**Background**

A coastal oceanography group maps temperature and salinity across the continental shelf. Ship time limits it to a few sections a year. It wants a fleet of autonomous underwater gliders, which travel by changing their own buoyancy, and will share the design with partner institutes. The gliders are launched by two people from small boats.

**Goals**

- Dive to 200 m, and also work in water 20 m deep, where a dive must be reversed within 5 m of height.
- Cover at least 500 km on one set of batteries, at about 0.35 m/s over the ground in still water.
- Turn inside a circle of 10 m radius.
- Carry the group's conductivity, temperature and depth (CTD) probe, 23 mm in diameter and 170 mm long, in undisturbed water.
- Take up to 4 kg of further instruments without losing neutral buoyancy.
- At the surface, fix its position and exchange data by satellite and local radio.
- Return to the surface unaided if the controller or the buoyancy system fails at depth.

**Constraints**

- Forty gliders a year.
- Mass below 60 kg, length below 2.2 m, span below 1.2 m.
- Up to a month at a time in sea water.
- Batteries must travel as ordinary air cargo, and one person must be able to reach them with hand tools.
- Ballast may not be lead.
- The maker is a small machining and instrument workshop. Its lathes bore accurately to about 250 mm from one end.

The designer's answer:

**What 200 m and 20 m ask for**

At 200 m the sea presses with 2.0 MPa. That sizes the hull and the buoyancy drive. Shallow water sets the drive's speed: on a 26° glide at 0.35 m/s the glider sinks at 0.17 m/s, so it must become neutral in seconds.

I take a volume change of 509 cm³, half of it either side of neutral. This gives 254 cm³, or 2.6 N, to drive each glide. The part along the path is 2.6 × sin 26° = 1.1 N. On a 212.7 mm hull that reaches 0.35 m/s if the drag coefficient on frontal area stays below about 0.4.

**A screw-driven piston in the nose**

One choice is to pump oil into an outside bladder. It needs a reservoir of half a litre, and near the surface only the hull's slight vacuum draws the oil back, just where reversals must be quick. A piston that takes in sea water is driven both ways, so it wins.

The effective bore is 90 mm and the stroke 80 mm. The thrust is 6,362 mm² × 2.0 MPa = 12.7 kN. A rolling diaphragm seals it without a sliding seal in sandy water.

- **Screw.** A 20 × 5 ball screw at 90% efficiency needs 12,700 × 0.005 / (2π × 0.9) = 11.2 N m. A trapezoidal screw at 40% would need 25 N m. The drive's current limit corresponds to 15.8 kN, or 14 N m on the ball screw.
- **Motor.** 3.8 mm/s takes 48 W at the piston, from a 90 W motor through a 156:1 gearbox. A full stroke lasts 21 s.
- **Brake.** A ball screw runs back under load, with about 0.06 N m at the motor. A latching brake of 0.4 N m holds it without current.
- **Load path.** A 51202 thrust bearing passes the force to a bulkhead, and four 7075 rods tie that to the front cap. At their 6.2 mm undercuts the stress is 12,700 / 4 / 30.2 = 105 MPa.
- **Aft stop.** The ball nut lands on a needle thrust bearing, so it cannot wedge against the screw's collar.

**Pitch and heading**

Water in the nose already tips the hull. About 0.26 kg, 0.67 m ahead of the centre of buoyancy, shifts the centre of gravity 3.4 mm. With that centre 6 mm low, this gives about 29°. A sliding battery trims the angle: 8.5 kg moved 25 mm either way gives 4.1 mm, or 34°. An elevator would need another wet actuator and would do little at low speed.

The pack slides round the pump motor, which saves hull length. Held upright it weighs 83 N. A Tr8×1.5 screw gives about 200 N from 0.2 N m and locks itself, so it needs no brake.

For turning I considered rolling a battery to bank the wings. That works only while the wings lift, and in 20 m of water the lift reverses about every two minutes. A rudder in the tail fin works in both directions. It swings 25° each way. The water's moment on it is a few mN m against the servo's 0.5 N m. The aft battery can be clamped up to 8° either side to take out a standing list.

**A hull in three tubes**

A single tube is beyond the lathe. Two tubes of 473 mm and a bay tube of 237 mm can each be bored to the middle from both ends. All are 6061-T6. Their walls are 4.75 mm where seals and battery runners bear. They are thinned to 3.25 mm over 150 mm of each long tube, and to 3.0 mm in the bay.

The hoop stress in the bay is 2.0 × 106.35 / 3.0 = 71 MPa. Buckling matters more. The usual short-cylinder formula gives 4.1 MPa for the bay. For a long tube it gives 2.4 MPa if the whole wall were 3.25 mm and 6.4 MPa if it were all 4.75 mm; the real tube lies between.

Each joint has a 3.53 mm O-ring squeezed 21% and a dowel that sets its angle.

**Opening it for batteries**

Bolts round each joint would add many sealed holes. Instead, one tie rod runs from the aft chassis through the bay to the pump frame. At 1.7 N m it pulls about 1.1 kN. It is reached through the vacuum port, and its second collar pushes the joint open when it is unscrewed.

Alkaline cells can give off gas, and the rod would hold that pressure in. A relief valve therefore opens at 8 psi, when the end load is 55 kPa × 0.0324 m² = 1.8 kN.

Lithium cells would be lighter but do not fly as ordinary cargo. I use 260 alkaline C cells, about 8 MJ at 8.5 W h each: 120 in the sliding pack, 120 aft and 20 beside the pump. One string of the last group is a reserve for the abort circuit.

**Surfacing, and coming home when things fail**

A 1.4 litre bladder in the flooded tail cone lifts the tail, so that the fin carries the printed antennas out of the water.

For an abort, a burn wire releases a brass weight of 0.49 kg, which is 0.43 kg in water. With the piston stuck fully in, on its aft stop 41.5 mm from neutral, the glider is 0.27 kg heavy, so it still rises with 0.16 kg in hand. The weight's lands are 34.2 mm across in an acetal tube of 35 mm bore. That play is deliberate, because the tube's two screws draw it slightly oval.

The reserve string feeds the abort timer and the burn wire even with the enabling plug out, which would otherwise leave them dead. It does so through a switch in the aft cap that closes at 1 bar, about 10 m down, so that the sprung weight stays put on deck.

**Payload and ballast**

The bay carries four stainless bars of 0.71 kg. Four 115 g plates and four bottles, each with 200 g of stainless shot, set finer weight and trim. All of it can come out for instruments, and so can the bay's acoustic modem of 0.70 kg, which the brief doesn't ask for. The shot is non-magnetic because two bottles lie beside the compass. The CTD probe stands 34 mm clear of the hull, low on the port side and ahead of the wing.

**How the pieces are made**

At forty a year only the soft PVC bladder gets a mould, a light one for rotational moulding.

- Caps, rings, cylinder and piston are turned, with bolt circles drilled in jigs. The openings in the rings and the pockets in the aft cap are milled.
- Chassis, trays and battery plates are laser-cut 5052. At 3 mm, most take M3 threads directly.
- Nose dome, tail cone and fin skins are sintered PA12, since they are free-form, flooded or potted, and carry no depth pressure.
- Wings are routed from 3 mm phenolic laminate and held by three bolts each. A 30 N push at the tip gives about 59 MPa at the rail, so they come off for transport.
- Runners, guide bushes and the pump saddle are acetal.

Motors, screws, bearings, diaphragm, sensors, radios and wet connectors are bought.

**Leads, assembly and service**

Leads from nose, bay and packs meet in one round connector at the front of the aft chassis. Every lead across a joint has slack for parting it by 120 mm, so plugs are mated before the hull closes. The nose leads run in ducts through the sliding pack.

The pump is built on the front cap. Then come the forward tube, pitch pack, bay and aft pack. The aft end is built complete and slid over that pack. The tie rod is tightened and a vacuum drawn, which shows up leaks. Tail cone, wings and the enabling plug go on last.

**Check against the brief**

- **200 m:** to be tested in a pressure vessel. The long tubes' buckling pressure is the number to prove.
- **Reversal within 5 m:** to be tested. Neutral comes after 10.5 s and about 2 m; the overshoot is unknown.
- **500 km:** to be tested. About 610 full dives at 1.9 kJ use 1.2 MJ, which leaves about 4.5 W on average for everything else, with the reserve string set aside. In 20 m of water the same distance takes ten times as many dives, and the pump's losses there have still to be worked out.
- **0.35 m/s and 10 m turning radius:** to be tested. The rudder is small, 105 mm high with a chord of 24 to 66 mm; if the glider turns too wide, rudder and fin must grow.
- **CTD probe:** carried clear of the hull; how undisturbed the water is there is to be tested.
- **4 kg of instruments:** met by the sum, with the acoustic modem taken out; the exact figure is to be tested in the ballast tank. Removable ballast is 4.1 kg, but setting neutral at mid-stroke may use up to 0.26 kg of it, which leaves 3.84 kg, or 0.16 kg too little. Without the modem it is 3.84 + 0.70 = 4.54 kg, less 0.05 kg for each 0.06 kg the drop weight gains. At full payload that leaves up to 0.54 kg for fine ballast.
- **Surface communication:** to be tested in waves.
- **Return after failure:** met only in part. With a dead controller, a stuck pump or the enabling plug out there is 0.16 kg of lift, which surface water 3.2 kg/m³ lighter would use up. With the plug out that holds only below about 10 m, where the switch closes; a glider that sinks in shallower water stays down. A lower setting of the switch would narrow that gap; it has to be worked out from the hull's vacuum, so that the weight still stays put on deck. A torn diaphragm floods the hull and is not covered. The drop weight must gain 0.06 kg for each kg/m³ by which the group expects surface water to be lighter, which keeps the 0.16 kg in hand; its length and the trim of the tail have to be worked out from the group's figure. A second barrier behind the diaphragm would mean a new pump: does the group want one, or will it accept losing a glider to a tear?
- **Forty a year:** the processes suit it, and only the bladder needs a mould; the workshop's hours are to be tested on the first gliders.
- **Mass, length, span:** met, at 52 kg of the 60 allowed, 1.99 m of 2.2 m and 1.00 m of 1.2 m.
- **Launch by two people:** to be tested from a small boat. Each lifts about 26 kg, with slings to the two forward lifting eyes, which stand either side of the centre of gravity.
- **A month in sea water:** to be tested. Anodising, paint and a zinc anode protect the aluminium.
- **Batteries:** met for air cargo, with alkaline cells. They are reached with one key and hand tools; whether one person can part the hull alone is to be tested. The 20 beside the pump take longest, because the forward tube has to come off too.
- **No lead ballast:** met. The brass of the drop weight does contain about 3% lead as an alloying element.

The model that follows still has the old drop weight and switch setting. These hold up its release, and so does the group's answer on the diaphragm, because safe return depends on all three.

design.py (build123d, millimetres) builds the pieces and their assembly, and ends with product, the parts list, where each made piece names the folder of its shop programs. Its other words: bodies: what moves as one, the first standing still; joins: how the copies of a body hold; joints: a tree, each at 0 in the pose drawn; holds_by: the pair that keeps a setting, or hand, or load; stops: copies that meet at the end of a range; loops: pins that close a linkage; couples: gears, screws, belts and cables; cables: drawn only; order: each copy with the way it comes from, and how far; show: about six seconds of the product at work; slings: cloth or cord fast to two bodies; yearly: how many are made in a year; spec: the ratings, loads, sizes and flows of such a product; drives: what moves each axis; tools: tool points with their payload; balances: it walks, flies, swims or balances; unit: two parts of one bought reducer or screw. Part 1 of 5:

FILE: design.py
import math

from build123d import *


# In the hull's own frame x runs aft from the nose tip, y and z are measured from its axis, and port is -y; angles about the axis start at +y.
# In the assembly the hull lies on the floor with its nose toward -y.
AFT, FORE, STARBOARD, PORT, UP, DOWN = (1, 0, 0), (-1, 0, 0), (0, 1, 0), (0, -1, 0), (0, 0, 1), (0, 0, -1)
SIDES = (-1, 1)


def polar(r, angle):
    return r * math.cos(math.radians(angle)), r * math.sin(math.radians(angle))


def ring_of(r, count, first=0):
    return [polar(r, first + k * 360 / count) for k in range(count)]


def fan_of(r, count, step):
    """Places side by side about the keel line."""
    return [polar(r, 270 + (k - (count - 1) / 2) * step) for k in range(count)]


def at_x(x, spots):
    return [(x, y, z) for y, z in spots]


def at_z(z, spots):
    return [(x, y, z) for x, y in spots]


# ---- Pressure hull
HULL_D = 212.7
R = HULL_D / 2
NOSE_L, TUBE_L, BAY_L, BAND = 213, 473, 305, 16
HULL_BORE, SPIGOT_D, SPIGOT_L, SPIGOT_BORE = 203.2, 203, 18, 192  # the tubes are bored right through, for the seals and the packs' runners
RELIEF_FROM, RELIEF_TO, TUBE_RELIEF, BAY_RELIEF = 22, 172, 206.2, 206.7  # the wall is thinned where neither a seal nor a runner bears
DOWEL_D, DOWEL_L, DOWEL_Z = 2, 8, -104.3  # a dowel on the keel line clocks each joint
NOTCH_D, NOTCH_DEPTH, NOTCH_AT, RING_NOTCHES = 8, 2, 3, (9, 171)  # a notch on each side of a seam takes the tool that parts the hull
HULL_RING, GROOVE_ROOT, GROOVE_AT, GROOVE_W = (196.4, 3.53), 197.6, 6, 4.7  # gland for an AS568-265 O-ring
BAY_TUBE_L = BAY_L - 2 * (BAND + SPIGOT_L)
FRONT_RING_X = NOSE_L + TUBE_L
AFT_RING_X = FRONT_RING_X + BAND + BAY_TUBE_L
AFT_CAP_X = AFT_RING_X + BAND + TUBE_L
PORT_THREAD = (11.11, 1.27)  # 7/16-20 UNF ports for connectors, fittings and the vacuum plug
QUARTER_INCH = (6.35, 1.27)  # 1/4-20 UNC

# ---- Nose
DOME_L, DOME_WALL, DOME_PILOT_D, DOME_PILOT_L, DOME_SEAT = 100, 3, 171, 4, 8
CAP_X, CAP_WALL = DOME_L - DOME_PILOT_L, 18
HOLLOWS = [(62, 109, 196), (84, 109, 202)]  # from, to and diameter: the cap's wall is thinned here
DOME_SCREWS = ring_of(78, 4)
DOME_VENT_X, DOME_VENTS = 90, (75, 105, 255, 285)  # let the air out and the water drain
NOSE_PORTS = ring_of(72, 2, 68)
WATER_PORT = 12
GLIDE = 26  # the altimeter looks straight down at this dive angle
WEDGE_L, WEDGE_W, WEDGE_TOP, WEDGE_HEEL = 44, 44, -13, -46
WEDGE_SCREWS = [(s * 7, -19) for s in SIDES]
ALTIMETER_AT, ALTIMETER_FLANGE = 25, 4
ALTIMETER_SCREWS = [(a * 15, b * 16) for a in SIDES for b in SIDES]
PINGER_Z = 31

# ---- Buoyancy pump: 90 mm effective bore x 80 mm is 509 cm3
STROKE, CYLINDER_BORE, PISTON_D, PISTON_L, PISTON_CROWN = 80, 95, 85, 52, 10
OVERTRAVEL = 1.5  # from each end of the working stroke to its metal stop
DIAPHRAGM_T, DIAPHRAGM_GAP, DIAPHRAGM_RIM = 1, 0.8, 106
HEAD_D, HEAD_L, HEAD_FLANGE = 124, 16, 8
HEAD_X = CAP_X - HEAD_L
HEAD_SCREWS, CYLINDER_SCREWS = ring_of(57, 8), ring_of(57, 4, 67.5)
WALL_X = CAP_X + CAP_WALL
CYLINDER_D, CYLINDER_L, CYLINDER_FLANGE, CYLINDER_PILOT = 103, 78, 6, 3
PISTON_X, CROWN_T = CAP_X + 2 + OVERTRAVEL, 4.5
HEAD_FLOOR = PISTON_X - OVERTRAVEL - DIAPHRAGM_GAP - CROWN_T - HEAD_X
ROD_D, ROD_L, ROD_PILOT, ROD_THREAD = 32, 133.5, 2, 16
ROD_X = PISTON_X + PISTON_CROWN - ROD_PILOT
YOKE_X, YOKE_T = ROD_X + ROD_L, 10
NUT_D, NUT_L, NUT_FLANGE_D, NUT_FLANGE, SCREW_D, SCREW_LEAD = 36, 51, 58, 10, 20, 5  # SFU2005 ball screw
NUT_SCREWS = ring_of(23.5, 4)
FRAME_RODS, FRAME_ROD_D, FRAME_STUD = ring_of(72, 4, 45), 12, 9.5
GUIDES, BUSH_D, BUSH_BORE, BUSH_L, BUSH_NOSE = FRAME_RODS[::2], 18, 12.4, 38, 4
CIRCLIP_ROOT, CIRCLIP_GROOVE, CIRCLIP_T = 17, 1.3, 1.2  # DIN 471 for 18 mm
BULKHEAD_X, BULKHEAD_T = 362, 12
BULKHEAD_SIDE = [(18, 76), (58, 60), (64, 46), (92, 32), (95, 0), (92, -32), (64, -46), (58, -62), (40, -62), (30, -46)]
FRAME_X = BULKHEAD_X + BULKHEAD_T
HARNESS_HOLE, LINER_BORE, LINER_LIP = (-30, 41), 13, 1.5  # a nylon liner stands in each hole of the bulkhead that a lead passes
HOUSING_D, HOUSING_L, HOUSING_FLANGE_D, HOUSING_FLANGE = 44, 36, 76, 10
HOUSING_X = BULKHEAD_X - HOUSING_FLANGE
THRUST, RADIAL = (15, 32, 12), (15, 32, 9)  # bearings 51202 and 6002: bore, outside, width
THRUST_X, RADIAL_X = HOUSING_X - 1, HOUSING_X + HOUSING_L - RADIAL[2]
SCREW_X = YOKE_X + YOKE_T + NUT_FLANGE - NUT_L
# At the aft stop the nut lands on a needle thrust bearing, whose front race then stands still with it: it can't wedge, and the sea's thrust goes through the screw's collar to the main bearing
STOP_X, STOP_BEARING = SCREW_X + NUT_L + STROKE + OVERTRAVEL, (20, 35, 4)  # AXK 2035 between two races: bore, outside, width
SHAFT_D, KEY_W, KEY_L, KEY_TOP = 12, 4, 14, 7.5  # DIN 6885 key 4 x 4
COUPLING_X, COUPLING_D, COUPLING_L, COUPLING_SCREW = 394, 24, 36, 9
MOUNT_L, MOUNT_D, MOUNT_WALL = 64, 52, 6
MOUNT_SCREWS, GEARBOX_SCREWS, GEARBOX_PILOT = ring_of(32, 4, 45), ring_of(17.5, 4, 45), 28
GEARBOX_X, GEARBOX_L, MOTOR_L, BRAKE_L, GEAR_RATIO = FRAME_X + MOUNT_L, 70, 71, 30, 156
BRAKE_X, BRAKE_SCREWS = GEARBOX_X + GEARBOX_L + MOTOR_L, ring_of(13, 2)
RAILS, RAIL_W, RAIL_H, RAIL_L = ring_of(32, 2), 10, 15, 260
RAIL_X = FRAME_X + MOUNT_WALL
# A duct on each rail carries the nose's leads through the sliding pack
DUCT_X, DUCT_L, DUCT_AT, DUCT_D, DUCT_BORE = 398, 212, (23.5, 22), 11, 8
DUCT_FEET, DUCT_FOOT_L, DUCT_FOOT_T = (-64, 64), 12, 3  # from the duct's middle
TIE_PLATE_X, TIE_PLATE_D, TIE_PLATE_T, TIE_BOSS_L = RAIL_X + RAIL_L, 80, 8, 24
PUMP_PLUG_Z, PUMP_PLUG_D = 25, 22
PUMP_PLUG_SCREWS = [(s * 15, PUMP_PLUG_Z) for s in SIDES]
SADDLE_X, SADDLE_L, SADDLE_PAD, SADDLE_PAD_W, SADDLE_HEAD_W, SADDLE_TOP = 152, 38, 60, 34, 88, 93
SADDLE_SEAT, SADDLE_FLAT, SADDLE_FLAT_L = 101, 50, 26  # the saddle stands against a shoulder of the cylinder, and its screw on a flat
POT_W, POT_GAP, POT_LUG, POT_LUG_Y, POT_LUG_T, POT_THREAD, POT_BALL = 14, 6, 64, 11, 3, 8, 4
PISTON_POT_Z = -SADDLE_PAD - POT_W / 2

# ---- Fine ballast: two bottles in the nose and two aft, each three quarters full at 210 g, set weight and fore-aft trim separately
# The shot is austenitic stainless steel, since the aft bottles lie beside the compass
BOTTLE_D, BOTTLE_L, BOTTLE_BODY, BOTTLE_NECK, BOTTLE_CAP_D, BOTTLE_PLAY = 34, 78, 62, (66, 24), 28, 0.3  # the neck: where and how wide
BOTTLES, BOTTLE_FLOOR = [(s * 19, 70) for s in SIDES], 3  # in pockets of the saddle, under a hood that catches their shoulders
HOOD_L, HOOD_WALL, HOOD_SCREWS = BOTTLE_FLOOR + BOTTLE_NECK[0] - SADDLE_L, 2, [(0, 55.5), (0, 86)]
AFT_BOTTLE_X, AFT_BOTTLE_AT = 1317, (71.2, 22)  # shut in between a cradle and each lip of the spine
CRADLE_WALL, CRADLE_EAR, CRADLE_EAR_T, CRADLE_SCREWS, CRADLE_SCREW_Z = 2.5, 11, 4, (-47, 47), 8  # the screws from the bottle's middle
TRIM_T, TRIM_PLATES = 5, 2  # steel plates of 115 g on the studs of each nose pack: coarse trim

# ---- Batteries: 260 alkaline C cells, 120 in the pitch pack, 120 aft, 20 beside the pump
CELL_D, CELL_L = 26.2, 50
OUTER_CELLS, OUTER_STEP, INNER_CELLS, INNER_STEP = 82.8, 18.3, 56.4, 27
PACK_D, PACK_HOLE, PACK_T, POLE_WINDOW, OUTER_WINDOW, RUNNER_D, RUNNER_BORE = 201, 85, 3, 12, 17, 11.5, 3.5
RUNNER_AT = (HULL_BORE - RUNNER_D) / 2
PITCH_CELLS = fan_of(OUTER_CELLS, 18, OUTER_STEP) + fan_of(INNER_CELLS, 12, INNER_STEP)
PITCH_RUNNERS = [polar(RUNNER_AT - play, 270 + k * OUTER_STEP) for k, play in ((-7, 0.45), (-2, 0.1), (2, 0.1), (7, 0.45))]  # it rides on the lower pair
PITCH_PACK_X, HALF_PACK = 401, 2 * CELL_L
MID_PLATE_X = PITCH_PACK_X + PACK_T + HALF_PACK
END_PLATE_X = MID_PLATE_X + PACK_T + HALF_PACK
PACK_BOARD, PACK_BOARD_Z, PACK_BOARD_POSTS, PACK_SPACER, PACK_PLUG = (74, 30), -62, [(s * 31, 0) for s in SIDES], 3.5, (0, 1.2)
PACK_BOARD_SCREWS = [(y, PACK_BOARD_Z) for y, _ in PACK_BOARD_POSTS]
AFT_CELLS = fan_of(OUTER_CELLS, 9, OUTER_STEP) + fan_of(INNER_CELLS, 6, INNER_STEP)
AFT_RUNNERS = [polar(RUNNER_AT - 0.2, 270 + k * OUTER_STEP) for k in (-3.5, -1.5, 1.5, 3.5)]
AFT_PACK_L, POST_L, POST_AT, POST_ANGLES, ROLL, ROLL_T = 8 * CELL_L, 22, 84, (10, 170), 8, 5
AFT_PACK_X = AFT_RING_X + BAND + POST_L
POSTS = [polar(POST_AT, a) for a in POST_ANGLES]
NOSE_CELLS = [(53.5, -13.2), (53.5, 13.2), (76.4, -26.4), (76.4, 0), (76.4, 26.4)]
NOSE_STUDS = [(45, 0), (87, -13.2), (87, 13.2)]
NOSE_PLATE_X = BULKHEAD_X - HALF_PACK - PACK_T
NOSE_OUTLINE = [(39, -12), (68, -35), (84, -35), (94, -14), (94, 14), (84, 35), (68, 35), (39, 12)]
NOSE_POLE, FUSE, FUSE_Y = NOSE_CELLS[3], (26, 10, 11), 57  # each string's tails come through the middle window, straight into a fuse on the bulkhead

# ---- Pitch drive
PITCH_TRAVEL, PITCH_Z, PITCH_LEAD = 50, 60, 1.5
CHANNEL_L, CHANNEL_W, CHANNEL_H, CHANNEL_BAY, CHANNEL_FLOOR, CHANNEL_WALL, CHANNEL_CORNER = 214, 30, 28, 18, 10, 12, 3.2
CARRIAGE_L, CARRIAGE_W, LEAD_NUT_D, LEAD_NUT_LOCK, LEAD_SCREW_END = 24, 38, 12, 18, 11
CARRIAGE_X = MID_PLATE_X - CARRIAGE_L
CARRIAGE_Z = (CHANNEL_H + POT_W) / 2
PACK_SCREWS = [(s * 12, PITCH_Z + CARRIAGE_Z) for s in SIDES]
CHANNEL_SCREWS = [(s * 11.5, 0) for s in SIDES]
PITCH_BEARING, PITCH_FLANGE, COMPOUND = (6, 13, 5), (15, 1.1), 0.02  # F686; play for the retaining compound in a bearing's seat
PITCH_WALL_X = MID_PLATE_X + PITCH_TRAVEL + CHANNEL_WALL
# from, to, width, floor: bays for the front bearing, the carriage and the coupling, and the screw's way
CHANNEL_POCKETS = [(x0, x1, CHANNEL_BAY, CHANNEL_FLOOR) for x0, x1 in ((CHANNEL_WALL, 26), (CARRIAGE_X - FRAME_X, PITCH_WALL_X - CHANNEL_WALL - FRAME_X), (PITCH_WALL_X - FRAME_X, CHANNEL_L + 10))]
CHANNEL_POCKETS += [(CHANNEL_WALL + 4, CARRIAGE_X - FRAME_X + 10, 10, 5)]
PITCH_PLATE_X, PITCH_PLATE_T = FRAME_X + CHANNEL_L, 3
PITCH_PLATE_SCREWS = [(a * 12, b * 10) for a in SIDES for b in SIDES]
PITCH_MOTOR_SCREWS, PITCH_MOTOR_L, PITCH_COUPLING_L, PITCH_SET_SCREWS = ring_of(8.5, 2), 48, 20, (4, 15)

# ---- Payload bay
RING_BORE, SCALLOP_TO, SCALLOP_CORNER = 150, 95, 8.5
FRONT_SCALLOPS = ((8, 82), (98, 172), (229, 263), (277, 331))  # from and to, in degrees
AFT_SCALLOPS = ((18, 50), (66, 83), (97, 114), (130, 162), (225, 263), (277, 315))
BAY_BARS, BAR_W = [(s * 78, -28) for s in SIDES], 15
# With four weight bars of 0.7 kg it is neutral in sea water, its centre of gravity 6 mm under that of buoyancy. The bottles span more than a bar's step,
# and bars, trim plates, bottles and the acoustic modem come out for up to 4 kg of further payload
WEIGHTS, WEIGHT_D, WEIGHT_L = [polar(81.5, angle) for angle in (58, 122, 218, 322)], 22, 236
GUARD_D, GUARD_T, GUARD_SCREWS, GUARD_WAY, GUARD_HOLE, GUARD_BORE = 180, 2, ring_of(83, 2, 90), (0, 36), 42, 36  # the harness passes with its plugs on
GUIDE_D, GUIDE_END, GUIDE_BORE, GUIDE_NOSE, GUIDE_TAIL, GUIDE_FUNNEL = 18, 16, 12, 6, 28, 2.5
BAY_X = FRONT_RING_X + BAND
TRAY_T, BAY_TRAY_X, BAY_TRAY_L, BAY_TRAY_Z = 3, BAY_X + 24, 190, BAY_BARS[0][1] + BAR_W / 2
BAY_TRAY_SCREWS = (15, 175)
SCIENCE_BOARD, SCIENCE_AT = (140, 52), (95, -40)
SCIENCE_POSTS = [(a * 65, b * 21) for a in SIDES for b in SIDES]
MODEM, MODEM_AT = (160, 54, 34), (95, 40)
CTD_ANGLE, CTD_AT, CTD_D, CTD_L, CTD_FROM, CTD_SPREAD, CTD_STEM, CTD_PAD, CTD_PLUG_AT = 213, 152, 23, 170, 10, 8.5, 10, 3, 62

SPAN, WING_T, WING_X, WING_ROOT, WING_TIP, WING_SWEEP = 1003, 3, 950, 128, 104, 29.5
WING_RAIL_X, WING_RAIL_L, WING_RAIL_W, WING_RAIL_H, WING_RAIL_TAPER, WING_RAIL_EDGE = 666, 434, 20, 18, 22, 2
WING_SLOT, WING_SLOT_FLOOR, WING_SLOT_X, WING_BEVEL = 3.3, 6, 954, 1
WING_BOLTS = [(x, 13) for x in (985, 1020, 1055)]
RAIL_SCREW_X, RAIL_SEAT = (FRONT_RING_X + BAND / 2, AFT_RING_X + BAND / 2), 14

# ---- Aft chassis
SPINE_X, SPINE_L, SPINE_W, SPINE_T, SPINE_Z, SPINE_LIP, BEND_R = 1010, 446, 110, 3, 18, 20, 3
SPINE_NOSE, TAB_W, TAB_H, CLINCH_HOLE = 30, 52, 54, 5.4
SPINE_WAYS, SPINE_WAY, SPINE_WAY_BORE = [(x, 0) for x in (1092, 1140, 1230, 1310)], 22, 17  # the leads pass with their plugs on
MAIN_PLUG_Z, MAIN_PLUG_D = 47, 32
MAIN_PLUG_SCREWS = [(a * 17, MAIN_PLUG_Z + b * 17) for a in SIDES for b in SIDES]
TRAY_X, TRAY_L, TRAY_W, LOW_POST, TALL_POST = 1048, 370, 104, 6, 22
TRAY_POSTS = [(x, s * 46) for x in (1060, 1175, 1290, 1405) for s in SIDES]
LOWER_TRAY_Z = SPINE_Z + SPINE_T + LOW_POST
UPPER_TRAY_Z = LOWER_TRAY_Z + TRAY_T + TALL_POST
BOARD_Z, BOARD_T, MAIN_BOARD, MAIN_BOARD_X = UPPER_TRAY_Z + TRAY_T + LOW_POST, 1.6, (242, 104), 1175
# The tie rod is drawn up to 1.7 N m, about 1.1 kN, with a 3/16 in torque key; the vacuum and the sea do the rest
TIE_ROD_X, TIE_ROD_L, TIE_ROD_D, TIE_THREAD, TIE_POINT, TIE_KEY = 650, 818, 10, 28, 7, 4.76
BLOCK_W, BLOCK_BELOW, COLLAR_D, COLLAR_L = 28, 9, 18, 10
FRONT_BLOCK_X, FRONT_BLOCK_L, AFT_BLOCK_X, AFT_BLOCK_L = 1035, 40, 1385, 22
FRONT_BLOCK_SCREWS = [(x, s * 9.5) for x in (8, 32) for s in SIDES]
AFT_BLOCK_SCREWS = [(11, s * 9.5) for s in SIDES]
COLLAR_X = (FRONT_BLOCK_X + FRONT_BLOCK_L, AFT_BLOCK_X - COLLAR_L - 1)
ROOT_L, ROOT_W, ROOT_H = 20, SPINE_W - 2 * SPINE_T - 1, 26
ROOT_BOLTS, ROOT_SCREWS = [(s * 43, 5) for s in SIDES], [(8, s * y) for y in (14, 30) for s in SIDES]
EAR, EAR_T = 4, 2  # bought modules have an ear at each end, with a hole this far from the body
# length, width, height; middle
GPS, GPS_AT = (30, 60, 10), (1076, 0)
RADIO, RADIO_AT = (96, 61, 11), (1160, 0)
SATELLITE, SATELLITE_AT = (118, 68, 18), (1289, 0)
SWITCH, SWITCH_AT = (26, 56, 10), (1390, 0)
ATTITUDE, ATTITUDE_AT = (73, 51, 20), (1352, 0)
BEACON, BEACON_AT = (90, 24, 22), (1145, -25)
CATALYST, CATALYST_AT = (56, 22, 22), (1245, -25)
DEPTH_GAUGE, DEPTH_GAUGE_AT = (54, 19, 21), (1325, -25)
AIR_PUMP, AIR_PUMP_AT = (66, 25, 27), (1140, 25)
AIR_VALVE, AIR_VALVE_AT = (34, 20, 22), (1235, 25)
AIR_SWITCH, AIR_SWITCH_AT = (24, 24, 16), (1310, 25)
DUMP, DUMP_AT = (49, 16, 15), (1064, 25)
ECHO_BOARD = (22, 44, 12)
# Plugs on the main board and on the science board, from each board's middle
MAIN_PLUGS = {"aft pack": (-108, 33), "pitch pack": (-108, 19), "harness": (-108, -4), "bay": (-108, -31), "pump": (-92, 8),
              "gps": (-90, -45), "radio": (-60, -45), "beacon": (-30, -45), "satellite": (65, -45), "depth": (95, -45),
              "dump": (-70, 45), "air pump": (-30, 45), "air valve": (60, 45), "air switch": (95, 45), "steering": (112, 30), "attitude": (112, 12), "burn wire": (112, -10), "green plug": (112, -28), "depth switch": (80, -28)}
SCIENCE_PLUGS = {"ctd": (-60, 0), "modem": (60, 9), "link": (60, -9)}


def ears(size, middle=(0, 0)):
    return [(middle[0] + s * (size[0] / 2 + EAR), middle[1]) for s in SIDES]


# ---- Tail
AFT_FACE, AFT_WALL, AFT_BOSS, CONE_SEAT_D = 46, 14, 14, 206
AFT_BORE, AFT_POCKETS = 152, ((51, 73), (107, 129), (141, 219), (231, 309), (321, 399))  # from and to, in degrees, between the bosses for boom and cone screws
PLUG_SEAT, PLUG_NECK = 12.2, 3.2  # the vacuum plug's O-ring seals in this bore
PLUG_LAND_D, PLUG_LAND_L = 12, 1  # a land under the plug's head carries the ring past the bore's lead-in
AFT_FACE_X = AFT_CAP_X + AFT_FACE
ROOT_X = AFT_FACE_X - AFT_WALL - ROOT_L
STEERING_PORT, POWER_PORT, BURN_PORT, DEPTH_PORT, AIR_PORT, ANODE_AT = (52, 30), (-52, 30), (-55, -22), (DEPTH_GAUGE_AT[1], -53), (48, -28), (12, -62)
# The tie rod keeps the joints sealed against pressure from within, so a valve lets battery gas out into the tail cone at 8 psi
RELIEF_PORT, VALVE_D, VALVE_L, VALVE_INLET, VALVE_VENT = (65, 0), 14, 9, 4, 2.5
# Under water a switch feeds the abort timer and the burn wire past the green plug
DEPTH_SWITCH_PORT, DEPTH_SWITCH_D, DEPTH_SWITCH_L, DEPTH_SWITCH_INLET = (-65, 0), 14, 15, 3
PORT_PLUG_AT, PORT_PLUG_L, PORT_PLUG_TAIL = 5.5, 10, 14  # the low right-angled plugs under the nose dome
# In the open tail each plug is held by a locking sleeve, which screws onto its socket and draws the plug's flange home
LOCK_THREAD, LOCK_L, LOCK_NOSE, LOCK_FLANGE, LOCK_BODY, LOCK_SLEEVE = (14, 1), 7, (8, 7), (13, 3), 11, (18, 2)  # nose and flange: across, long; sleeve: across, its lip
PORT_HEX, TAIL_PLUG_L, TAIL_PLUG_BEND, GREEN_PLUG_L = 5, 20, 15.5, 22
TAIL_PLUG_X = AFT_FACE_X + PORT_HEX + LOCK_L
SENSE_D, SENSE_WALL, SENSE_BEND, SENSE_GRIP, SENSE_TAIL, NIPPLE_L = 3, 0.5, 12, 6, 30, 8  # the tube from the depth port to its transducer
SENSE_X, SENSE_Z = DEPTH_GAUGE_AT[0] + DEPTH_GAUGE[0] / 2 - SENSE_GRIP, SPINE_Z - DEPTH_GAUGE[2] + DEPTH_GAUGE[1] / 2
SENSE_LEGS = (AFT_FACE_X - AFT_WALL - NIPPLE_L + SENSE_GRIP - SENSE_X - SENSE_TAIL - 2 * SENSE_BEND, SENSE_Z - DEPTH_PORT[1] - 2 * SENSE_BEND, SENSE_TAIL)
CONE_X, CONE_WALL = AFT_CAP_X + BAND, 3
CONE = [(0, R), (55, 104.5), (117, 97.5), (174, 86.5), (231, 71), (288, 49.5), (331, 26.5)]
CONE_L = CONE[-1][0]
CONE_SCREW_AT, CONE_SCREW_ANGLES, CONE_SCREW_SEAT = 14, (45, 135, 225, 315), 105.2
CONE_SLIT, CONE_SLOT, CONE_SLOT_FROM, CONE_SLOT_TO = 21, 40, 100, 272
BOOM_D, BOOM_Z = 19, 90
BOOM_BORE, BOOM_SPIGOT_L, BOOM_SEAL_AT, BOOM_SEAL_ROOT = 7, 28, 23, 16.6
BOOM_FLATS, BOOM_KEY_T, BOOM_KEY_W, BOOM_KEY_BELOW, BOOM_KEY_ABOVE = 16, 5, 62, 19, 5  # a fork on two flats keeps the boom in and the fin upright
BOOM_KEY_SCREWS = [(s * 24, BOOM_Z - 12) for s in SIDES]
SOCKET_X, SOCKET_Z, SOCKET_D, SOCKET_L, HANGER_L = 1655, BOOM_Z - 21, LOCK_THREAD[0], 24, 20  # the green plug's socket hangs under the boom, in the cone's slot
FIN_X, FIN_CHORD, FIN_H, FIN_T, FIN_SWEEP, FIN_LEAD, FIN_CORNER = 1805, 110, 175, 9, 22, 4, 22
FIN_ROOT_D, FIN_ROOT_BORE, FIN_ROOT_OUT, FOOT_L = 14.4, 6, 55, 113
# The fin's root plugs into the boom. From the mouth inward: a pilot for bending, with two set screws in a groove; an O-ring; a hexagon for the fin's torque
FIN_PILOT_D, FIN_PILOT_L, FIN_LOCK_AT, FIN_LOCK_ROOT, FIN_LOCK_W, FIN_PLAY = 15, 20, 10, 12.6, 3.2, 0.05
FIN_SEAL_D, FIN_SEAL_AT, FIN_SEAL_ROOT, FIN_SEAT, FIN_HEX, FIN_HEX_L, FIN_SOCKET_L = 14, 27, 11.6, 32, 12, 12, 47
FIN_FLATS, FIN_FLATS_FROM, FIN_FLATS_TO = 12, 10, 42  # the skins are keyed on two flats
FEEDTHROUGH, FEEDTHROUGH_IN, FEEDTHROUGH_OUT = (8, 1), 8, 6  # M8x1, seated on the aft face of the fin's root
POCKET_TO, POCKET_TOP, POCKET_W, FILL_HOLES = 81, 22, 6.4, (66, 76)  # potted room for the antenna's lead, socket and matching parts
FIN_SLOPE = math.tan(math.radians(FIN_SWEEP))
HINGE, RUDDER_FROM, RUDDER_TO, RUDDER_GAP, RUDDER_SWING = 94, 10, 115, 0.6, 25  # the rudder lies within the fin's outline
RUDDER_X, RUDDER_STOP = FIN_X + HINGE, RUDDER_SWING + 2
STOCK_D, STOCK_FLAT, STOCK_L, FIN_BUSH_D, FIN_BUSH_L, FIN_BUSHES = 4, 1.5, 142, 6.5, 8, (-7, 117)
ANTENNA, ANTENNA_SOCKET = [(20, 10), (82, 10), (82, 130), (140, 130), (154, 166), (92, 166), (78, 153)], (63, 15)
LEVER_R, LEVER_Z, LEVER_T, LEVER_HUB, LEVER_H, LEVER_SCREW = 13, BOOM_Z - 18.5, 4.5, 10, 8.5, 5
EYE_T, EYE_REACH, EYE_THREAD, EYE_NUT, PUSHROD_D, PUSHROD_Z = 5, 16, 7, 2.4, 3, BOOM_Z - 11.4
SERVO_X, SERVO_FLANGE_Z = 1545, BOOM_Z - 27
SERVO_WINDOW, SERVO_SCREWS = (-11, 31, 21), [(x, s * 5) for x in (-16, 36) for s in SIDES]
SERVO_GLAND, SERVO_GLAND_BELOW, SERVO_SLOT = (7, 5), 22, 8  # the lead and its gland drop through a slot in the bracket's side
PUSHROD_X = SERVO_X + EYE_REACH - EYE_THREAD
PUSHROD_L = RUDDER_X - SERVO_X - 2 * (EYE_REACH - EYE_THREAD)
CONDUIT_GAP = EYE_REACH + EYE_NUT + round(LEVER_R * math.sin(math.radians(RUDDER_STOP)), 1)  # the eyes' lock nuts meet the conduit's ends and stop the rudder
CONDUIT_X, CONDUIT_L = SERVO_X + CONDUIT_GAP, RUDDER_X - SERVO_X - 2 * CONDUIT_GAP
CONDUIT_D, CONDUIT_WALL, CONDUIT_Y, CLIP_X, CLIP_L = 6, 0.5, 12.4, (1580, 1730, 1856), 12
BRACKET_L, BRACKET_W, BRACKET_T, BRACKET_DROP = 115, 42, 3, 24
BRACKET_SCREWS = [(s * 14, SERVO_FLANGE_Z - 17) for s in SIDES]
DROP_D, DROP_L, DROP_PROUD, EJECTOR_D, EJECTOR_L, EJECTOR_WALL, EJECTOR_SCREW, EJECTOR_SEAT = 33, 70, 18, 47, 95, 5, 14, 28
BURN_AT = 11  # where the wire is thin, and the sea reaches it
BURN_NECK, BURN_SPIGOT, STEM_D, STEM_PROUD, STEM_CLIP = (1.2, 6), 6.4, 6, 5, (4, 9, 0.7)  # E-clip DIN 6799: groove, outside, thickness
DROP_BORE, DROP_LAND_D, DROP_LANDS, DROP_FLOAT, EJECTOR_BORE = 7, 34.2, ((0, 7), (37, 44)), 0.3, 35  # two narrow lands pilot the weight, so that the wire only pulls, and stay free when the screws draw the tube oval
EJECTOR_X, DROP_X = CONE_X + CONE_L - EJECTOR_L, CONE_X + CONE_L + DROP_PROUD - DROP_L
SPRING_D, SPRING_WIRE, SPRING_FREE, SPRING_L = 20, 1.4, 120, DROP_X - EJECTOR_X - EJECTOR_WALL
# 1.4 l: x, half width, half height
BLADDER = [(0, 46, 26), (7, 68, 42), (24, 81, 52), (52, 81, 53), (84, 75, 50), (112, 64, 43), (128, 52, 34), (137, 32, 19)]
BLADDER_X, BLADDER_WALL, NECK_BORE, NECK_L = 1516, 1.5, 8, 28

COARSE = {3: 0.5, 4: 0.7, 5: 0.8, 6: 1, 8: 1.25, 10: 1.5}
POINT = math.tan(math.radians(31))  # of a 118 degree drill
LEAD_IN, LEAD_SLOPE = 1.4, math.tan(math.radians(30))  # the mouth of a bore that takes an O-ring is so much wider, at 30 degrees


# ================================================================ Features


def broken(points):
    """The outline with each corner (u, v, c) chamfered by c."""
    out = []
    for k, point in enumerate(points):
        here = Vector(*point[:2])
        ways = [(Vector(*points[(k + s) % len(points)][:2]) - here).normalized() * point[2] for s in SIDES] if len(point) > 2 else [Vector()]
        out += [tuple(here + way)[:2] for way in ways]
    return out


def turn(*points, about=Axis.X, mode=Mode.ADD):
    """Revolves an outline: (x, r) about X, or (r, z) about Z."""
    with BuildSketch(Plane.XY if about is Axis.X else Plane.XZ) as outline:
        Polygon(*broken(points), align=None)
    revolve(outline.sketch, about, mode=mode)


def sleeve(length, outside, bore=0, edge=0.3, start=0):
    inner = [(start + length, bore / 2, edge), (start, bore / 2, edge)] if bore else [(start + length, 0), (start, 0)]
    turn((start, outside / 2, edge), (start + length, outside / 2, edge), *inner)


def block(x0, x1, y0, y1, z0, z1, mode=Mode.ADD):
    add(Solid.make_box(x1 - x0, y1 - y0, z1 - z0, Plane((x0, y0, z0))), mode=mode)


def pin(at, along, d, length, mode=Mode.ADD):
    add(Solid.make_cylinder(d / 2, length, Plane(at, z_dir=along)), mode=mode)


def hexagon(plane, across, length, mode=Mode.ADD):
    with BuildSketch(plane) as outline:
        RegularPolygon(across / 2, 6, major_radius=False)
    extrude(outline.sketch, length, mode=mode)


def holes(spots, along, d, depth, pitch=0, through=False, reamed=False, head=None, sink=0, sealed=False):
    """Holes that enter at the spots. A blind one ends in the drill's point; head is a counterbore (d, depth), sink a 90 degree countersink; a sealed one has a lead-in for its O-ring."""
    mouth = (head[0] if head else d) / 2
    if sink:
        outline = [(0, -1), (sink / 2 + 1, -1), (mouth, sink / 2 - mouth)]
    elif sealed:
        outline = [(0, -1), (mouth + LEAD_IN / 2 + LEAD_SLOPE, -1), (mouth, LEAD_IN / 2 / LEAD_SLOPE)]
    else:
        outline = [(0, -1), (mouth, -1)]
    if head:
        outline += [(mouth, head[1]), (d / 2, head[1])]
    if through:
        outline += [(d / 2, depth + 1), (0, depth + 1)]
    elif pitch:
        core, floor = (d - pitch) / 2, depth + 2.5 * pitch
        outline += [(d / 2, depth), (core, depth), (core, floor), (0, floor + core * POINT)]
    else:
        outline += [(d / 2, depth), (0, depth + d / 2 * POINT)]
    tool = Solid.revolve(Face(Wire.make_polygon([(r, 0, z) for r, z in outline])), 360, Axis.Z)
    add([Plane(spot, z_dir=along).location * tool for spot in spots], mode=Mode.SUBTRACT)


def drill(spots, along, d, depth, through=True, **words):
    holes(spots, along, d, depth, through=through, **words)


def tap(spots, along, size, depth, **words):
    d, pitch = size if isinstance(size, tuple) else (size, COARSE[size])
    holes(spots, along, d, depth, pitch=pitch, **words)


def outward(angle):
    return (0, *polar(1, angle))


def tap_radial(x, r, angles, size, depth, **words):
    for angle in angles:
        tap([(x, *polar(r, angle))], outward(angle + 180), size, depth, **words)


def spigot(shoulder, way):
    """A hull spigot's outline, from its shoulder over the O-ring groove to its bore."""
    land, root = SPIGOT_D / 2, GROOVE_ROOT / 2
    steps = [(0, land), (GROOVE_AT, land), (GROOVE_AT, root), (GROOVE_AT + GROOVE_W, root), (GROOVE_AT + GROOVE_W, land), (SPIGOT_L - 2, land), (SPIGOT_L, land - 1), (SPIGOT_L, SPIGOT_BORE / 2, 0.5)]
    return [(shoulder + way * x, *rest) for x, *rest in steps]


def nose_r(x):
    return R * math.sqrt(1 - (1 - x / NOSE_L) ** 2)


# ================================================================ Hull


def dowel_holes(x, way, pressed=True):
    drill([(x, 0, DOWEL_Z)], way, DOWEL_D + 0.1 * (not pressed), DOWEL_L / 2 + 0.5 + 0.5 * (not pressed), through=False, reamed=pressed)


def parting_notches(x, angles):
    for angle in angles:
        drill([(x, *polar(R, angle))], outward(angle + 180), NOTCH_D, NOTCH_DEPTH, through=False)


def tube_of(length, relief, relief_to):
    bore = HULL_BORE / 2
    end = [(2, bore), (0, bore + 0.8), (0, R, 0.4)]
    with BuildPart() as tube:
        turn(*end, *[(length - x, *rest) for x, *rest in reversed(end)], (relief_to, bore), (relief_to, relief / 2), (RELIEF_FROM, relief / 2), (RELIEF_FROM, bore))
        dowel_holes(0, AFT, pressed=False)
        dowel_holes(length, FORE, pressed=False)
    return tube.part


def make_hull_tube():
    return tube_of(TUBE_L, TUBE_RELIEF, RELIEF_TO)


def make_bay_tube():
    return tube_of(BAY_TUBE_L, BAY_RELIEF, BAY_TUBE_L - RELIEF_FROM)


def make_nose_dome():
    with BuildPart() as inside:
        with BuildSketch():
            with Locations((NOSE_L, 0)):
                Ellipse(NOSE_L - DOME_WALL, R - DOME_WALL - 0.4)
            Rectangle(CAP_X, R, align=Align.MIN, mode=Mode.INTERSECT)
        revolve(axis=Axis.X)
        for y, z in DOME_SCREWS:
            pin((0, y, z), AFT, 12, CAP_X, Mode.SUBTRACT)
    with BuildPart() as dome:
        with BuildSketch():
            with Locations((NOSE_L, 0)):
                Ellipse(NOSE_L, R)
            Rectangle(DOME_L, R, align=Align.MIN, mode=Mode.INTERSECT)
        revolve(axis=Axis.X)
        add(inside.part, mode=Mode.SUBTRACT)
        pin((CAP_X, 0, 0), AFT, DOME_PILOT_D + 0.8, DOME_PILOT_L, Mode.SUBTRACT)
        pin((0, 0, 0), AFT, WATER_PORT + 2, 10, Mode.SUBTRACT)
        for angle in DOME_VENTS:
            pin((DOME_VENT_X, 0, 0), outward(angle), 4, R, Mode.SUBTRACT)
        drill(at_x(DOME_L / 2, DOME_SCREWS), AFT, 3.8, CAP_X - DOME_L / 2, head=(6.5, CAP_X - DOME_SEAT - DOME_L / 2))
    return dome.part


def make_front_cap():
    length, bore = NOSE_L - CAP_X, CYLINDER_BORE / 2
    curve = [(x - CAP_X, nose_r(x)) for x in (DOME_L, 124, 150, 181, NOSE_L)]
    inside = [(48, SPIGOT_BORE / 2), (CAP_WALL, 89), (CAP_WALL, CYLINDER_D / 2 + 0.05, 0.5), (CAP_WALL - CYLINDER_PILOT, CYLINDER_D / 2 + 0.05), (CAP_WALL - CYLINDER_PILOT, bore)]
    with BuildPart() as cap:
        with BuildSketch():
            with BuildLine():
                ThreePointArc(*curve[:3])
                ThreePointArc(*curve[2:])
                Polyline(broken([curve[-1], *spigot(length, 1), *inside, (0, bore, 1), (0, DOME_PILOT_D / 2, 0.5), (DOME_PILOT_L, DOME_PILOT_D / 2), curve[0]]))
            make_face()
        revolve(axis=Axis.X)
        for x0, x1, d in HOLLOWS:
            pin((x0, 0, 0), AFT, d, x1 - x0, Mode.SUBTRACT)
        dowel_holes(length, FORE)
        tap(at_x(0, HEAD_SCREWS), AFT, 4, 9.5)
        tap(at_x(0, DOME_SCREWS), AFT, 3, 9)
        tap(at_x(0, NOSE_PORTS), AFT, PORT_THREAD, CAP_WALL, through=True)
        tap(at_x(CAP_WALL, CYLINDER_SCREWS), FORE, 4, 9.5)
        tap(at_x(CAP_WALL, FRAME_RODS), FORE, 8, FRAME_STUD + 1.5)
        parting_notches(length - NOTCH_AT, (0, 180))
    return cap.part


def scallop(first, last, bore=RING_BORE):
    """A sector that is milled away from a bore outward."""
    with BuildSketch() as outline:
        with BuildLine():
            inner, outer = (CenterArc((0, 0), r, first, last - first) for r in (bore / 2 - SCALLOP_CORNER - 0.5, SCALLOP_TO))
            Line(inner @ 0, outer @ 0)
            Line(inner @ 1, outer @ 1)
        make_face()
        fillet(outline.vertices(), SCALLOP_CORNER)
    return outline.sketch


def bay_ring(scallops):
    """What both rings of the bay share."""
    front, aft = spigot(0, -1), spigot(BAND, 1)
    turn(*reversed(front), (0, R, 0.4), (BAND, R, 0.4), *aft, (BAND, SPIGOT_BORE / 2), (BAND, RING_BORE / 2, 0.5), (0, RING_BORE / 2, 0.5), (0, SPIGOT_BORE / 2))
    with BuildSketch(Plane.YZ) as ways:
        add([scallop(*arc) for arc in scallops])
    extrude(ways.sketch, BAND, mode=Mode.SUBTRACT)
    tap_radial(BAND / 2, R, (0, 180), 5, 12.5)
    tap_radial(BAND / 2, R, [90], 6, 9.5)
    dowel_holes(0, AFT)
    dowel_holes(BAND, FORE)


def make_front_ring():
    with BuildPart() as ring:
        bay_ring(FRONT_SCALLOPS)
        parting_notches(NOTCH_AT, RING_NOTCHES)
        drill(at_x(0, BAY_BARS), AFT, 8.5, BAND)
        tap(at_x(0, GUARD_SCREWS), AFT, 4, 8)
        drill([(BAND / 2, *polar(R, CTD_ANGLE))], outward(CTD_ANGLE + 180), CTD_STEM, R - RING_BORE / 2, reamed=True, sealed=True)
        tap_radial(BAND / 2, R, [CTD_ANGLE + s * CTD_SPREAD for s in SIDES], 4, 8.5)
    return ring.part


def make_aft_ring():
    with BuildPart() as ring:
        bay_ring(AFT_SCALLOPS)
        parting_notches(BAND - NOTCH_AT, RING_NOTCHES)
        drill(at_x(BAND, BAY_BARS), FORE, 8.5, BAND)
        drill(at_x(BAND, WEIGHTS), FORE, 6.6, BAND)
        tap(at_x(BAND, POSTS), FORE, 8, BAND, through=True)
        tap(at_x(BAND, GUARD_SCREWS), FORE, 4, 8)
    return ring.part


def make_aft_cap():
    seat, floor, top = CONE_SEAT_D / 2, AFT_FACE - AFT_WALL, AFT_FACE + AFT_BOSS
    with BuildPart() as cap:
        turn(*reversed(spigot(0, -1)), (0, R, 0.4), (BAND, R, 0.4), (BAND, seat), (AFT_FACE, seat, 0.5), (AFT_FACE, 38), (top, 16), (top, 0),
             (AFT_FACE, 0), (AFT_FACE, 12), (floor, 34), (floor, AFT_BORE / 2), (5, AFT_BORE / 2), (-3, SPIGOT_BORE / 2))
        with BuildSketch(Plane.YZ.offset(floor)):
            add([scallop(*arc, AFT_BORE) for arc in AFT_POCKETS])
        extrude(amount=-floor - SPIGOT_L, mode=Mode.SUBTRACT)
        dowel_holes(0, AFT)
        tap([(top, 0, 0)], FORE, PORT_THREAD, AFT_BOSS, through=True, head=(PLUG_SEAT, PLUG_NECK), sealed=True)
        tap(at_x(AFT_FACE, [STEERING_PORT, POWER_PORT, BURN_PORT, DEPTH_PORT, AIR_PORT, RELIEF_PORT, DEPTH_SWITCH_PORT]), FORE, PORT_THREAD, AFT_WALL, through=True)
        drill([(AFT_FACE, 0, BOOM_Z)], FORE, 8, BOOM_SPIGOT_L + 2, through=False, head=(BOOM_D, BOOM_SPIGOT_L), sealed=True)
        tap(at_x(AFT_FACE, BRACKET_SCREWS + BOOM_KEY_SCREWS), FORE, 5, 8.5)
        tap([(AFT_FACE, *ANODE_AT)], FORE, 6, 7.5)
        tap(at_x(floor, ROOT_BOLTS), AFT, 6, 8)
        drill([(3, 0, 81)], (math.cos(math.radians(30)), 0, 0.5), 6, 18, through=False)  # way for the antenna lead
        tap_radial(BAND / 2, R, [90], 6, 9.5)
        tap_radial(BAND + CONE_SCREW_AT, seat, CONE_SCREW_ANGLES, 4, 9)
    return cap.part


def make_vacuum_plug():
    with BuildPart() as plug:
        turn((-12, 0), (-12, PORT_THREAD[0] / 2, 0.8), (-PLUG_NECK, PORT_THREAD[0] / 2), (-PLUG_NECK, 4.6), (-PLUG_LAND_L, 4.6),
             (-PLUG_LAND_L, PLUG_LAND_D / 2), (0, PLUG_LAND_D / 2), (0, 8.5), (2, 8.5), (2, 0))
        hexagon(Plane.YZ.offset(2), 14, 7)
    return plug.part


# ================================================================ Buoyancy pump


def make_pump_head():
    rim, floor = HEAD_L - DIAPHRAGM_GAP, HEAD_FLOOR
    with BuildPart() as head:
        turn((-8, WATER_PORT / 2, 0.5), (-8, 10, 0.5), (0, 10), (0, 50), (HEAD_FLANGE, 52), (HEAD_FLANGE, HEAD_D / 2, 0.5), (HEAD_L, HEAD_D / 2, 0.5),
             (HEAD_L, DIAPHRAGM_RIM / 2 + 0.5), (rim, DIAPHRAGM_RIM / 2 + 0.5), (rim, 46), (floor, 44), (floor, 30), (floor - 2, WATER_PORT / 2))
        drill(at_x(HEAD_FLANGE, HEAD_SCREWS), AFT, 4.5, HEAD_L - HEAD_FLANGE)
        tap(at_x(0, WEDGE_SCREWS), AFT, 4, 7.2)
        tap([(0, 0, PINGER_Z)], AFT, 6, 7)
    return head.part


def make_cylinder():
    outside, bore, shoulder = CYLINDER_D / 2, CYLINDER_BORE / 2, SADDLE_X - WALL_X
    with BuildPart() as cylinder:
        turn((-CYLINDER_PILOT, bore), (-CYLINDER_PILOT, outside, 0.6), (0, outside), (0, HEAD_D / 2, 0.5), (CYLINDER_FLANGE, HEAD_D / 2, 0.5), (CYLINDER_FLANGE, outside),
             (shoulder, outside), (shoulder, SADDLE_SEAT / 2), (CYLINDER_L, SADDLE_SEAT / 2, 0.5), (CYLINDER_L, bore, 1))
        block(CYLINDER_L - SADDLE_FLAT_L, CYLINDER_L, SADDLE_FLAT, outside, -outside, outside, Mode.SUBTRACT)
        drill(at_x(CYLINDER_FLANGE, CYLINDER_SCREWS), FORE, 4.5, CYLINDER_FLANGE)
    return cylinder.part


def make_piston():
    outside, seat = PISTON_D / 2, ROD_D / 2 + 0.05
    with BuildPart() as piston:
        turn((0, 0), (0, outside), (PISTON_L, outside, 0.5), (PISTON_L, outside - 3, 0.5), (PISTON_CROWN, outside - 3, 2), (PISTON_CROWN, seat, 0.5), (PISTON_CROWN - ROD_PILOT, seat), (PISTON_CROWN - ROD_PILOT, 0))
        fillet(piston.edges().group_by(Axis.X)[0], 3)
        drill([(0, 0, 0)], AFT, 10.5, PISTON_CROWN - ROD_PILOT)
    return piston.part


def make_crown_plate():
    with BuildPart() as plate:
        turn((-CROWN_T, 0), (-CROWN_T, 40, 1), (0, 40, 1), (0, 5), (24, 5, 1), (24, 0))
        drill(at_x(-CROWN_T, ring_of(20, 2)), AFT, 4, 2, through=False)  # for a pin spanner
    return plate.part


def make_piston_rod():
    seat, socket = NUT_D / 2 + 0.1, NUT_L - NUT_FLANGE - YOKE_T + 2
    with BuildPart() as rod:
        turn((0, 0), (0, ROD_D / 2, 0.6), (86, ROD_D / 2), (99, NUT_FLANGE_D / 2), (ROD_L, NUT_FLANGE_D / 2, 0.5), (ROD_L, seat, 0.5), (ROD_L - socket, seat), (ROD_L - socket, 0))
        drill([(ROD_L, 0, 0)], FORE, SCREW_D + 2, ROD_L - ROD_THREAD - 3, through=False)
        tap([(0, 0, 0)], AFT, 10, ROD_THREAD, through=True)
        tap(at_x(ROD_L, NUT_SCREWS), FORE, 6, 12)
    return rod.part


def make_yoke():
    with BuildPart() as yoke:
        with BuildSketch(Plane.YZ):
            Polygon((0, 0), GUIDES[1], (0, PISTON_POT_Z + 5), align=None)
            offset(amount=13)
            Circle(31)
            SlotCenterPoint(Vector(GUIDES[0]) / 2, GUIDES[0], 26)
            Circle(NUT_D / 2 + 0.05, mode=Mode.SUBTRACT)
        extrude(amount=YOKE_T)
        fillet([e for e in yoke.edges().filter_by(Axis.X) if abs(math.hypot(e.center().Y, e.center().Z) - 31) < 0.01 and abs(e.center().Z) > 1], 5.5)
        drill(at_x(YOKE_T, GUIDES), FORE, BUSH_D, YOKE_T, reamed=True)
        drill(at_x(YOKE_T, NUT_SCREWS), FORE, 6.6, YOKE_T)
        tap([(YOKE_T, 0, PISTON_POT_Z)], FORE, 4, YOKE_T, through=True)
    return yoke.part

def make_guide_bush():
    seat, bore, root = BUSH_D / 2 + 0.04, BUSH_BORE / 2, CIRCLIP_ROOT / 2
    with BuildPart() as bush:
        turn((-BUSH_NOSE, bore, 0.4), (-BUSH_NOSE, seat, 0.5), (-CIRCLIP_GROOVE, seat), (-CIRCLIP_GROOVE, root), (0, root), (0, seat), (YOKE_T, seat), (YOKE_T, 11, 0.4), (BUSH_L, 11, 0.4), (BUSH_L, bore, 0.4))
    return bush.part


def make_frame_rod():
    length = BULKHEAD_X - WALL_X
    with BuildPart() as rod:
        turn((-FRAME_STUD, 0), (-FRAME_STUD, 4, 0.8), (-2.5, 4), (-2.5, 3.1), (0, 3.1), (0, FRAME_ROD_D / 2, 0.3), (length, FRAME_ROD_D / 2, 0.5), (length, 0))
        tap([(length, 0, 0)], FORE, 8, 15)
        drill([(100, 0, FRAME_ROD_D / 2)], DOWN, 3, FRAME_ROD_D)  # for a tommy bar
    return rod.part


def both_sides(spots):
    return [(s * y, z) for s in SIDES for y, z in spots]


def fuse_screws():
    return both_sides([(FUSE_Y, z) for z, _ in ears(FUSE)])


def make_bulkhead():
    with BuildPart() as bulkhead:
        with BuildSketch(Plane.YZ) as outline:
            Polygon(*reversed(BULKHEAD_SIDE), *[(-y, z) for y, z in BULKHEAD_SIDE], align=None)
            fillet(outline.vertices(), 6.5)
            Circle(HOUSING_D / 2 + 0.05, mode=Mode.SUBTRACT)
        extrude(amount=BULKHEAD_T)
        drill(at_x(0, both_sides(NOSE_CELLS[2:])), AFT, OUTER_WINDOW, BULKHEAD_T)
        drill(at_x(0, FRAME_RODS), AFT, 8.5, BULKHEAD_T)
        drill(at_x(0, MOUNT_SCREWS), AFT, 5.5, BULKHEAD_T)
        drill([(0, *HARNESS_HOLE)], AFT, OUTER_WINDOW, BULKHEAD_T)
        tap(at_x(BULKHEAD_T, fuse_screws()), FORE, 3, 7.5)
        drill([(0, 0, PITCH_Z)], AFT, 13, BULKHEAD_T)
        drill(at_x(0, [(y, PITCH_Z) for y, _ in CHANNEL_SCREWS]), AFT, 4.5, BULKHEAD_T)
        tap(at_x(0, both_sides(NOSE_STUDS)), AFT, 4, BULKHEAD_T, through=True)
    return bulkhead.part


def make_bearing_housing():
    seat, floor, radial = THRUST[1] / 2 + COMPOUND, THRUST_X + THRUST[2] - HOUSING_X, HOUSING_L - RADIAL[2]
    with BuildPart() as housing:
        turn((0, seat + 0.6, 0.4), (0, HOUSING_FLANGE_D / 2, 0.5), (HOUSING_FLANGE, HOUSING_FLANGE_D / 2, 0.5), (HOUSING_FLANGE, HOUSING_D / 2), (HOUSING_L, HOUSING_D / 2, 0.8),
             (HOUSING_L, seat, 0.5), (radial, seat), (radial, 11), (floor, 11), (floor, seat), (floor - 5, seat), (floor - 6, seat + 0.6))
        tap(at_x(0, MOUNT_SCREWS), AFT, 5, HOUSING_FLANGE, through=True)
    return housing.part


def make_pump_coupling():
    with BuildPart() as coupling:
        sleeve(COUPLING_L, COUPLING_D, SHAFT_D + 0.02, 0.5)
        block(0, COUPLING_L, 0, KEY_TOP + 0.3, -KEY_W / 2, KEY_W / 2, Mode.SUBTRACT)
        tap_radial(COUPLING_SCREW, COUPLING_D / 2, [90], 4, 6, through=True)
    return coupling.part


def make_motor_mount():
    bore, floor = HOUSING_D / 2 + 0.05, MOUNT_L - MOUNT_WALL
    with BuildPart() as mount:
        turn((0, bore, 0.6), (0, HOUSING_FLANGE_D / 2 + 1, 0.5), (MOUNT_WALL, HOUSING_FLANGE_D / 2 + 1, 0.5), (MOUNT_WALL, MOUNT_D / 2), (MOUNT_L, MOUNT_D / 2, 0.5),
             (MOUNT_L, GEARBOX_PILOT / 2 + 0.025, 0.4), (floor, GEARBOX_PILOT / 2 + 0.025), (floor, bore))
        drill(at_x(0, MOUNT_SCREWS), AFT, 5.5, MOUNT_WALL)
        drill(at_x(0, RAILS), AFT, 5.5, MOUNT_WALL, sink=11.2)
        drill(at_x(MOUNT_L, GEARBOX_SCREWS), FORE, 4.5, MOUNT_WALL)
    return mount.part


def make_pump_rail():
    with BuildPart() as rail:
        Box(RAIL_L, RAIL_W, RAIL_H, align=(Align.MIN, Align.CENTER, Align.CENTER))
        tap([(0, 0, 0)], AFT, 5, 12)
        tap([(RAIL_L, 0, 0)], FORE, 5, 12)
        tap([(DUCT_X + DUCT_L / 2 + x - RAIL_X, 0, RAIL_H / 2) for x in DUCT_FEET], DOWN, 3, 7)
    return rail.part


def make_lead_duct():
    """Stands on the starboard rail, with its middle at x = 0; turned end for end it fits the port one."""
    (y, z), inner, top = DUCT_AT, RAILS[0][0] - RAIL_W / 2, RAIL_H / 2
    with BuildPart() as duct:
        for x in DUCT_FEET:
            with BuildSketch(Plane.YZ.offset(x - DUCT_FOOT_L / 2)):
                Polygon((inner, top), (inner + RAIL_W, top), (inner + RAIL_W, top + DUCT_FOOT_T), (inner + 1.8, top + DUCT_FOOT_T), (inner + 1.8, z), (y, z), align=None)
            extrude(amount=DUCT_FOOT_L)
        pin((-DUCT_L / 2, y, z), AFT, DUCT_D, DUCT_L)
        for s, way in zip(SIDES, (AFT, FORE)):
            drill([(s * DUCT_L / 2, y, z)], way, DUCT_BORE, DUCT_L / 2, sink=DUCT_BORE + 1)
        drill([(x, RAILS[0][0], top) for x in DUCT_FEET], UP, 3.4, DUCT_FOOT_T)
    return duct.part


def make_tie_plate():
    end = TIE_PLATE_T + TIE_BOSS_L
    with BuildPart() as plate:
        turn((0, 0), (0, TIE_PLATE_D / 2, 0.4), (TIE_PLATE_T, TIE_PLATE_D / 2, 0.4), (TIE_PLATE_T, 9), (end, 9, 0.5), (end, 0))
        block(0, TIE_PLATE_T, -TIE_PLATE_D, TIE_PLATE_D, -TIE_PLATE_D, -24, Mode.SUBTRACT)
        pin((0, 0, PUMP_PLUG_Z), AFT, PUMP_PLUG_D + 0.5, TIE_PLATE_T, Mode.SUBTRACT)
        block(0, TIE_PLATE_T, -5, 5, PUMP_PLUG_Z, TIE_PLATE_D, Mode.SUBTRACT)
        tap([(end, 0, 0)], FORE, 8, end, through=True, sink=11)  # the countersink leads the tie rod in
        drill(at_x(0, RAILS), AFT, 5.5, TIE_PLATE_T)
        tap(at_x(0, PUMP_PLUG_SCREWS), AFT, 3, TIE_PLATE_T, through=True)
    return plate.part


def make_pump_saddle():
    pot_x, boss, middle = YOKE_X - POT_GAP - POT_LUG - SADDLE_X, SADDLE_PAD - SADDLE_SEAT / 2, SADDLE_L / 2
    with BuildPart() as saddle:
        with BuildSketch(Plane.YZ) as outline:
            Rectangle(SADDLE_HEAD_W, SADDLE_TOP + 1, align=(Align.CENTER, Align.MIN))
            Circle(SADDLE_TOP, mode=Mode.INTERSECT)
            Circle(CYLINDER_D / 2 + 4)
            Rectangle(SADDLE_PAD_W, 2 * SADDLE_PAD)
            Rectangle(2 * SADDLE_PAD, SADDLE_PAD_W)
            fillet([v for v in outline.vertices() if abs(math.hypot(v.X, v.Y) - CYLINDER_D / 2 - 4) < 0.01], 5.2)
            Circle(SADDLE_SEAT / 2 + 0.05, mode=Mode.SUBTRACT)
        extrude(amount=SADDLE_L)
        for y, z in BOTTLES:
            pin((BOTTLE_FLOOR, y, z), AFT, BOTTLE_D + 2 * BOTTLE_PLAY, SADDLE_L, Mode.SUBTRACT)
        tap(at_x(SADDLE_L, HOOD_SCREWS), FORE, 4, 16)
        tap_radial(middle, SADDLE_PAD, [0], 4, boss, through=True)
        tap([(pot_x, s * POT_LUG_Y, -SADDLE_PAD) for s in SIDES], UP, 3, boss + 1, through=True)
        tap([(x, -SADDLE_PAD, 0) for x, _ in ears(ECHO_BOARD, (middle, 0))], STARBOARD, 3, boss, through=True)
    return saddle.part


def make_bottle_hood():
    bore, lip, shoulder = BOTTLE_D / 2 + BOTTLE_PLAY, BOTTLE_CAP_D / 2 + BOTTLE_PLAY, BOTTLE_FLOOR + BOTTLE_BODY - SADDLE_L
    slope = (BOTTLE_NECK[0] - BOTTLE_BODY) / (BOTTLE_D - BOTTLE_NECK[1]) * 2
    seat = [(shoulder + (BOTTLE_D / 2 - r) * slope, r) for r in (bore, lip)]
    with BuildPart() as room:
        turn((0, 0), (0, bore + 0.5), (0.5, bore), *seat, (HOOD_L, lip), (HOOD_L, 0))
    with BuildPart() as hood:
        with BuildSketch(Plane.YZ):
            with Locations(BOTTLES):
                Circle(bore + HOOD_WALL)
            SlotCenterPoint((Vector(HOOD_SCREWS[0]) + Vector(HOOD_SCREWS[1])) / 2, HOOD_SCREWS[1], 9)
        extrude(amount=HOOD_L)
        with Locations(at_x(0, BOTTLES)):
            add(room.part, mode=Mode.SUBTRACT)
        drill(at_x(0, HOOD_SCREWS), AFT, 4.5, HOOD_L)
    return hood.part


def wedge_face():
    """The wedge's sloping underside; its normal is the altimeter's beam."""
    forward = Vector(-math.cos(math.radians(GLIDE)), 0, math.sin(math.radians(GLIDE)))
    return Plane(Vector(0, 0, WEDGE_HEEL) + forward * ALTIMETER_AT, x_dir=forward, z_dir=(-forward.Z, 0, forward.X))


def make_altimeter_wedge():
    face = wedge_face()
    with BuildPart() as wedge:
        with BuildSketch(Plane.XZ):
            Polygon((0, WEDGE_TOP), (-WEDGE_L, WEDGE_TOP), (-WEDGE_L, WEDGE_HEEL + WEDGE_L * math.tan(math.radians(GLIDE))), (0, WEDGE_HEEL), align=None)
        extrude(amount=WEDGE_W / 2, both=True)
        drill(at_x(-WEDGE_L, WEDGE_SCREWS), AFT, 4.5, WEDGE_L)
        tap([tuple(face.from_local_coords(spot)) for spot in ALTIMETER_SCREWS], tuple(-face.z_dir), 4, 9.2)
    return wedge.part
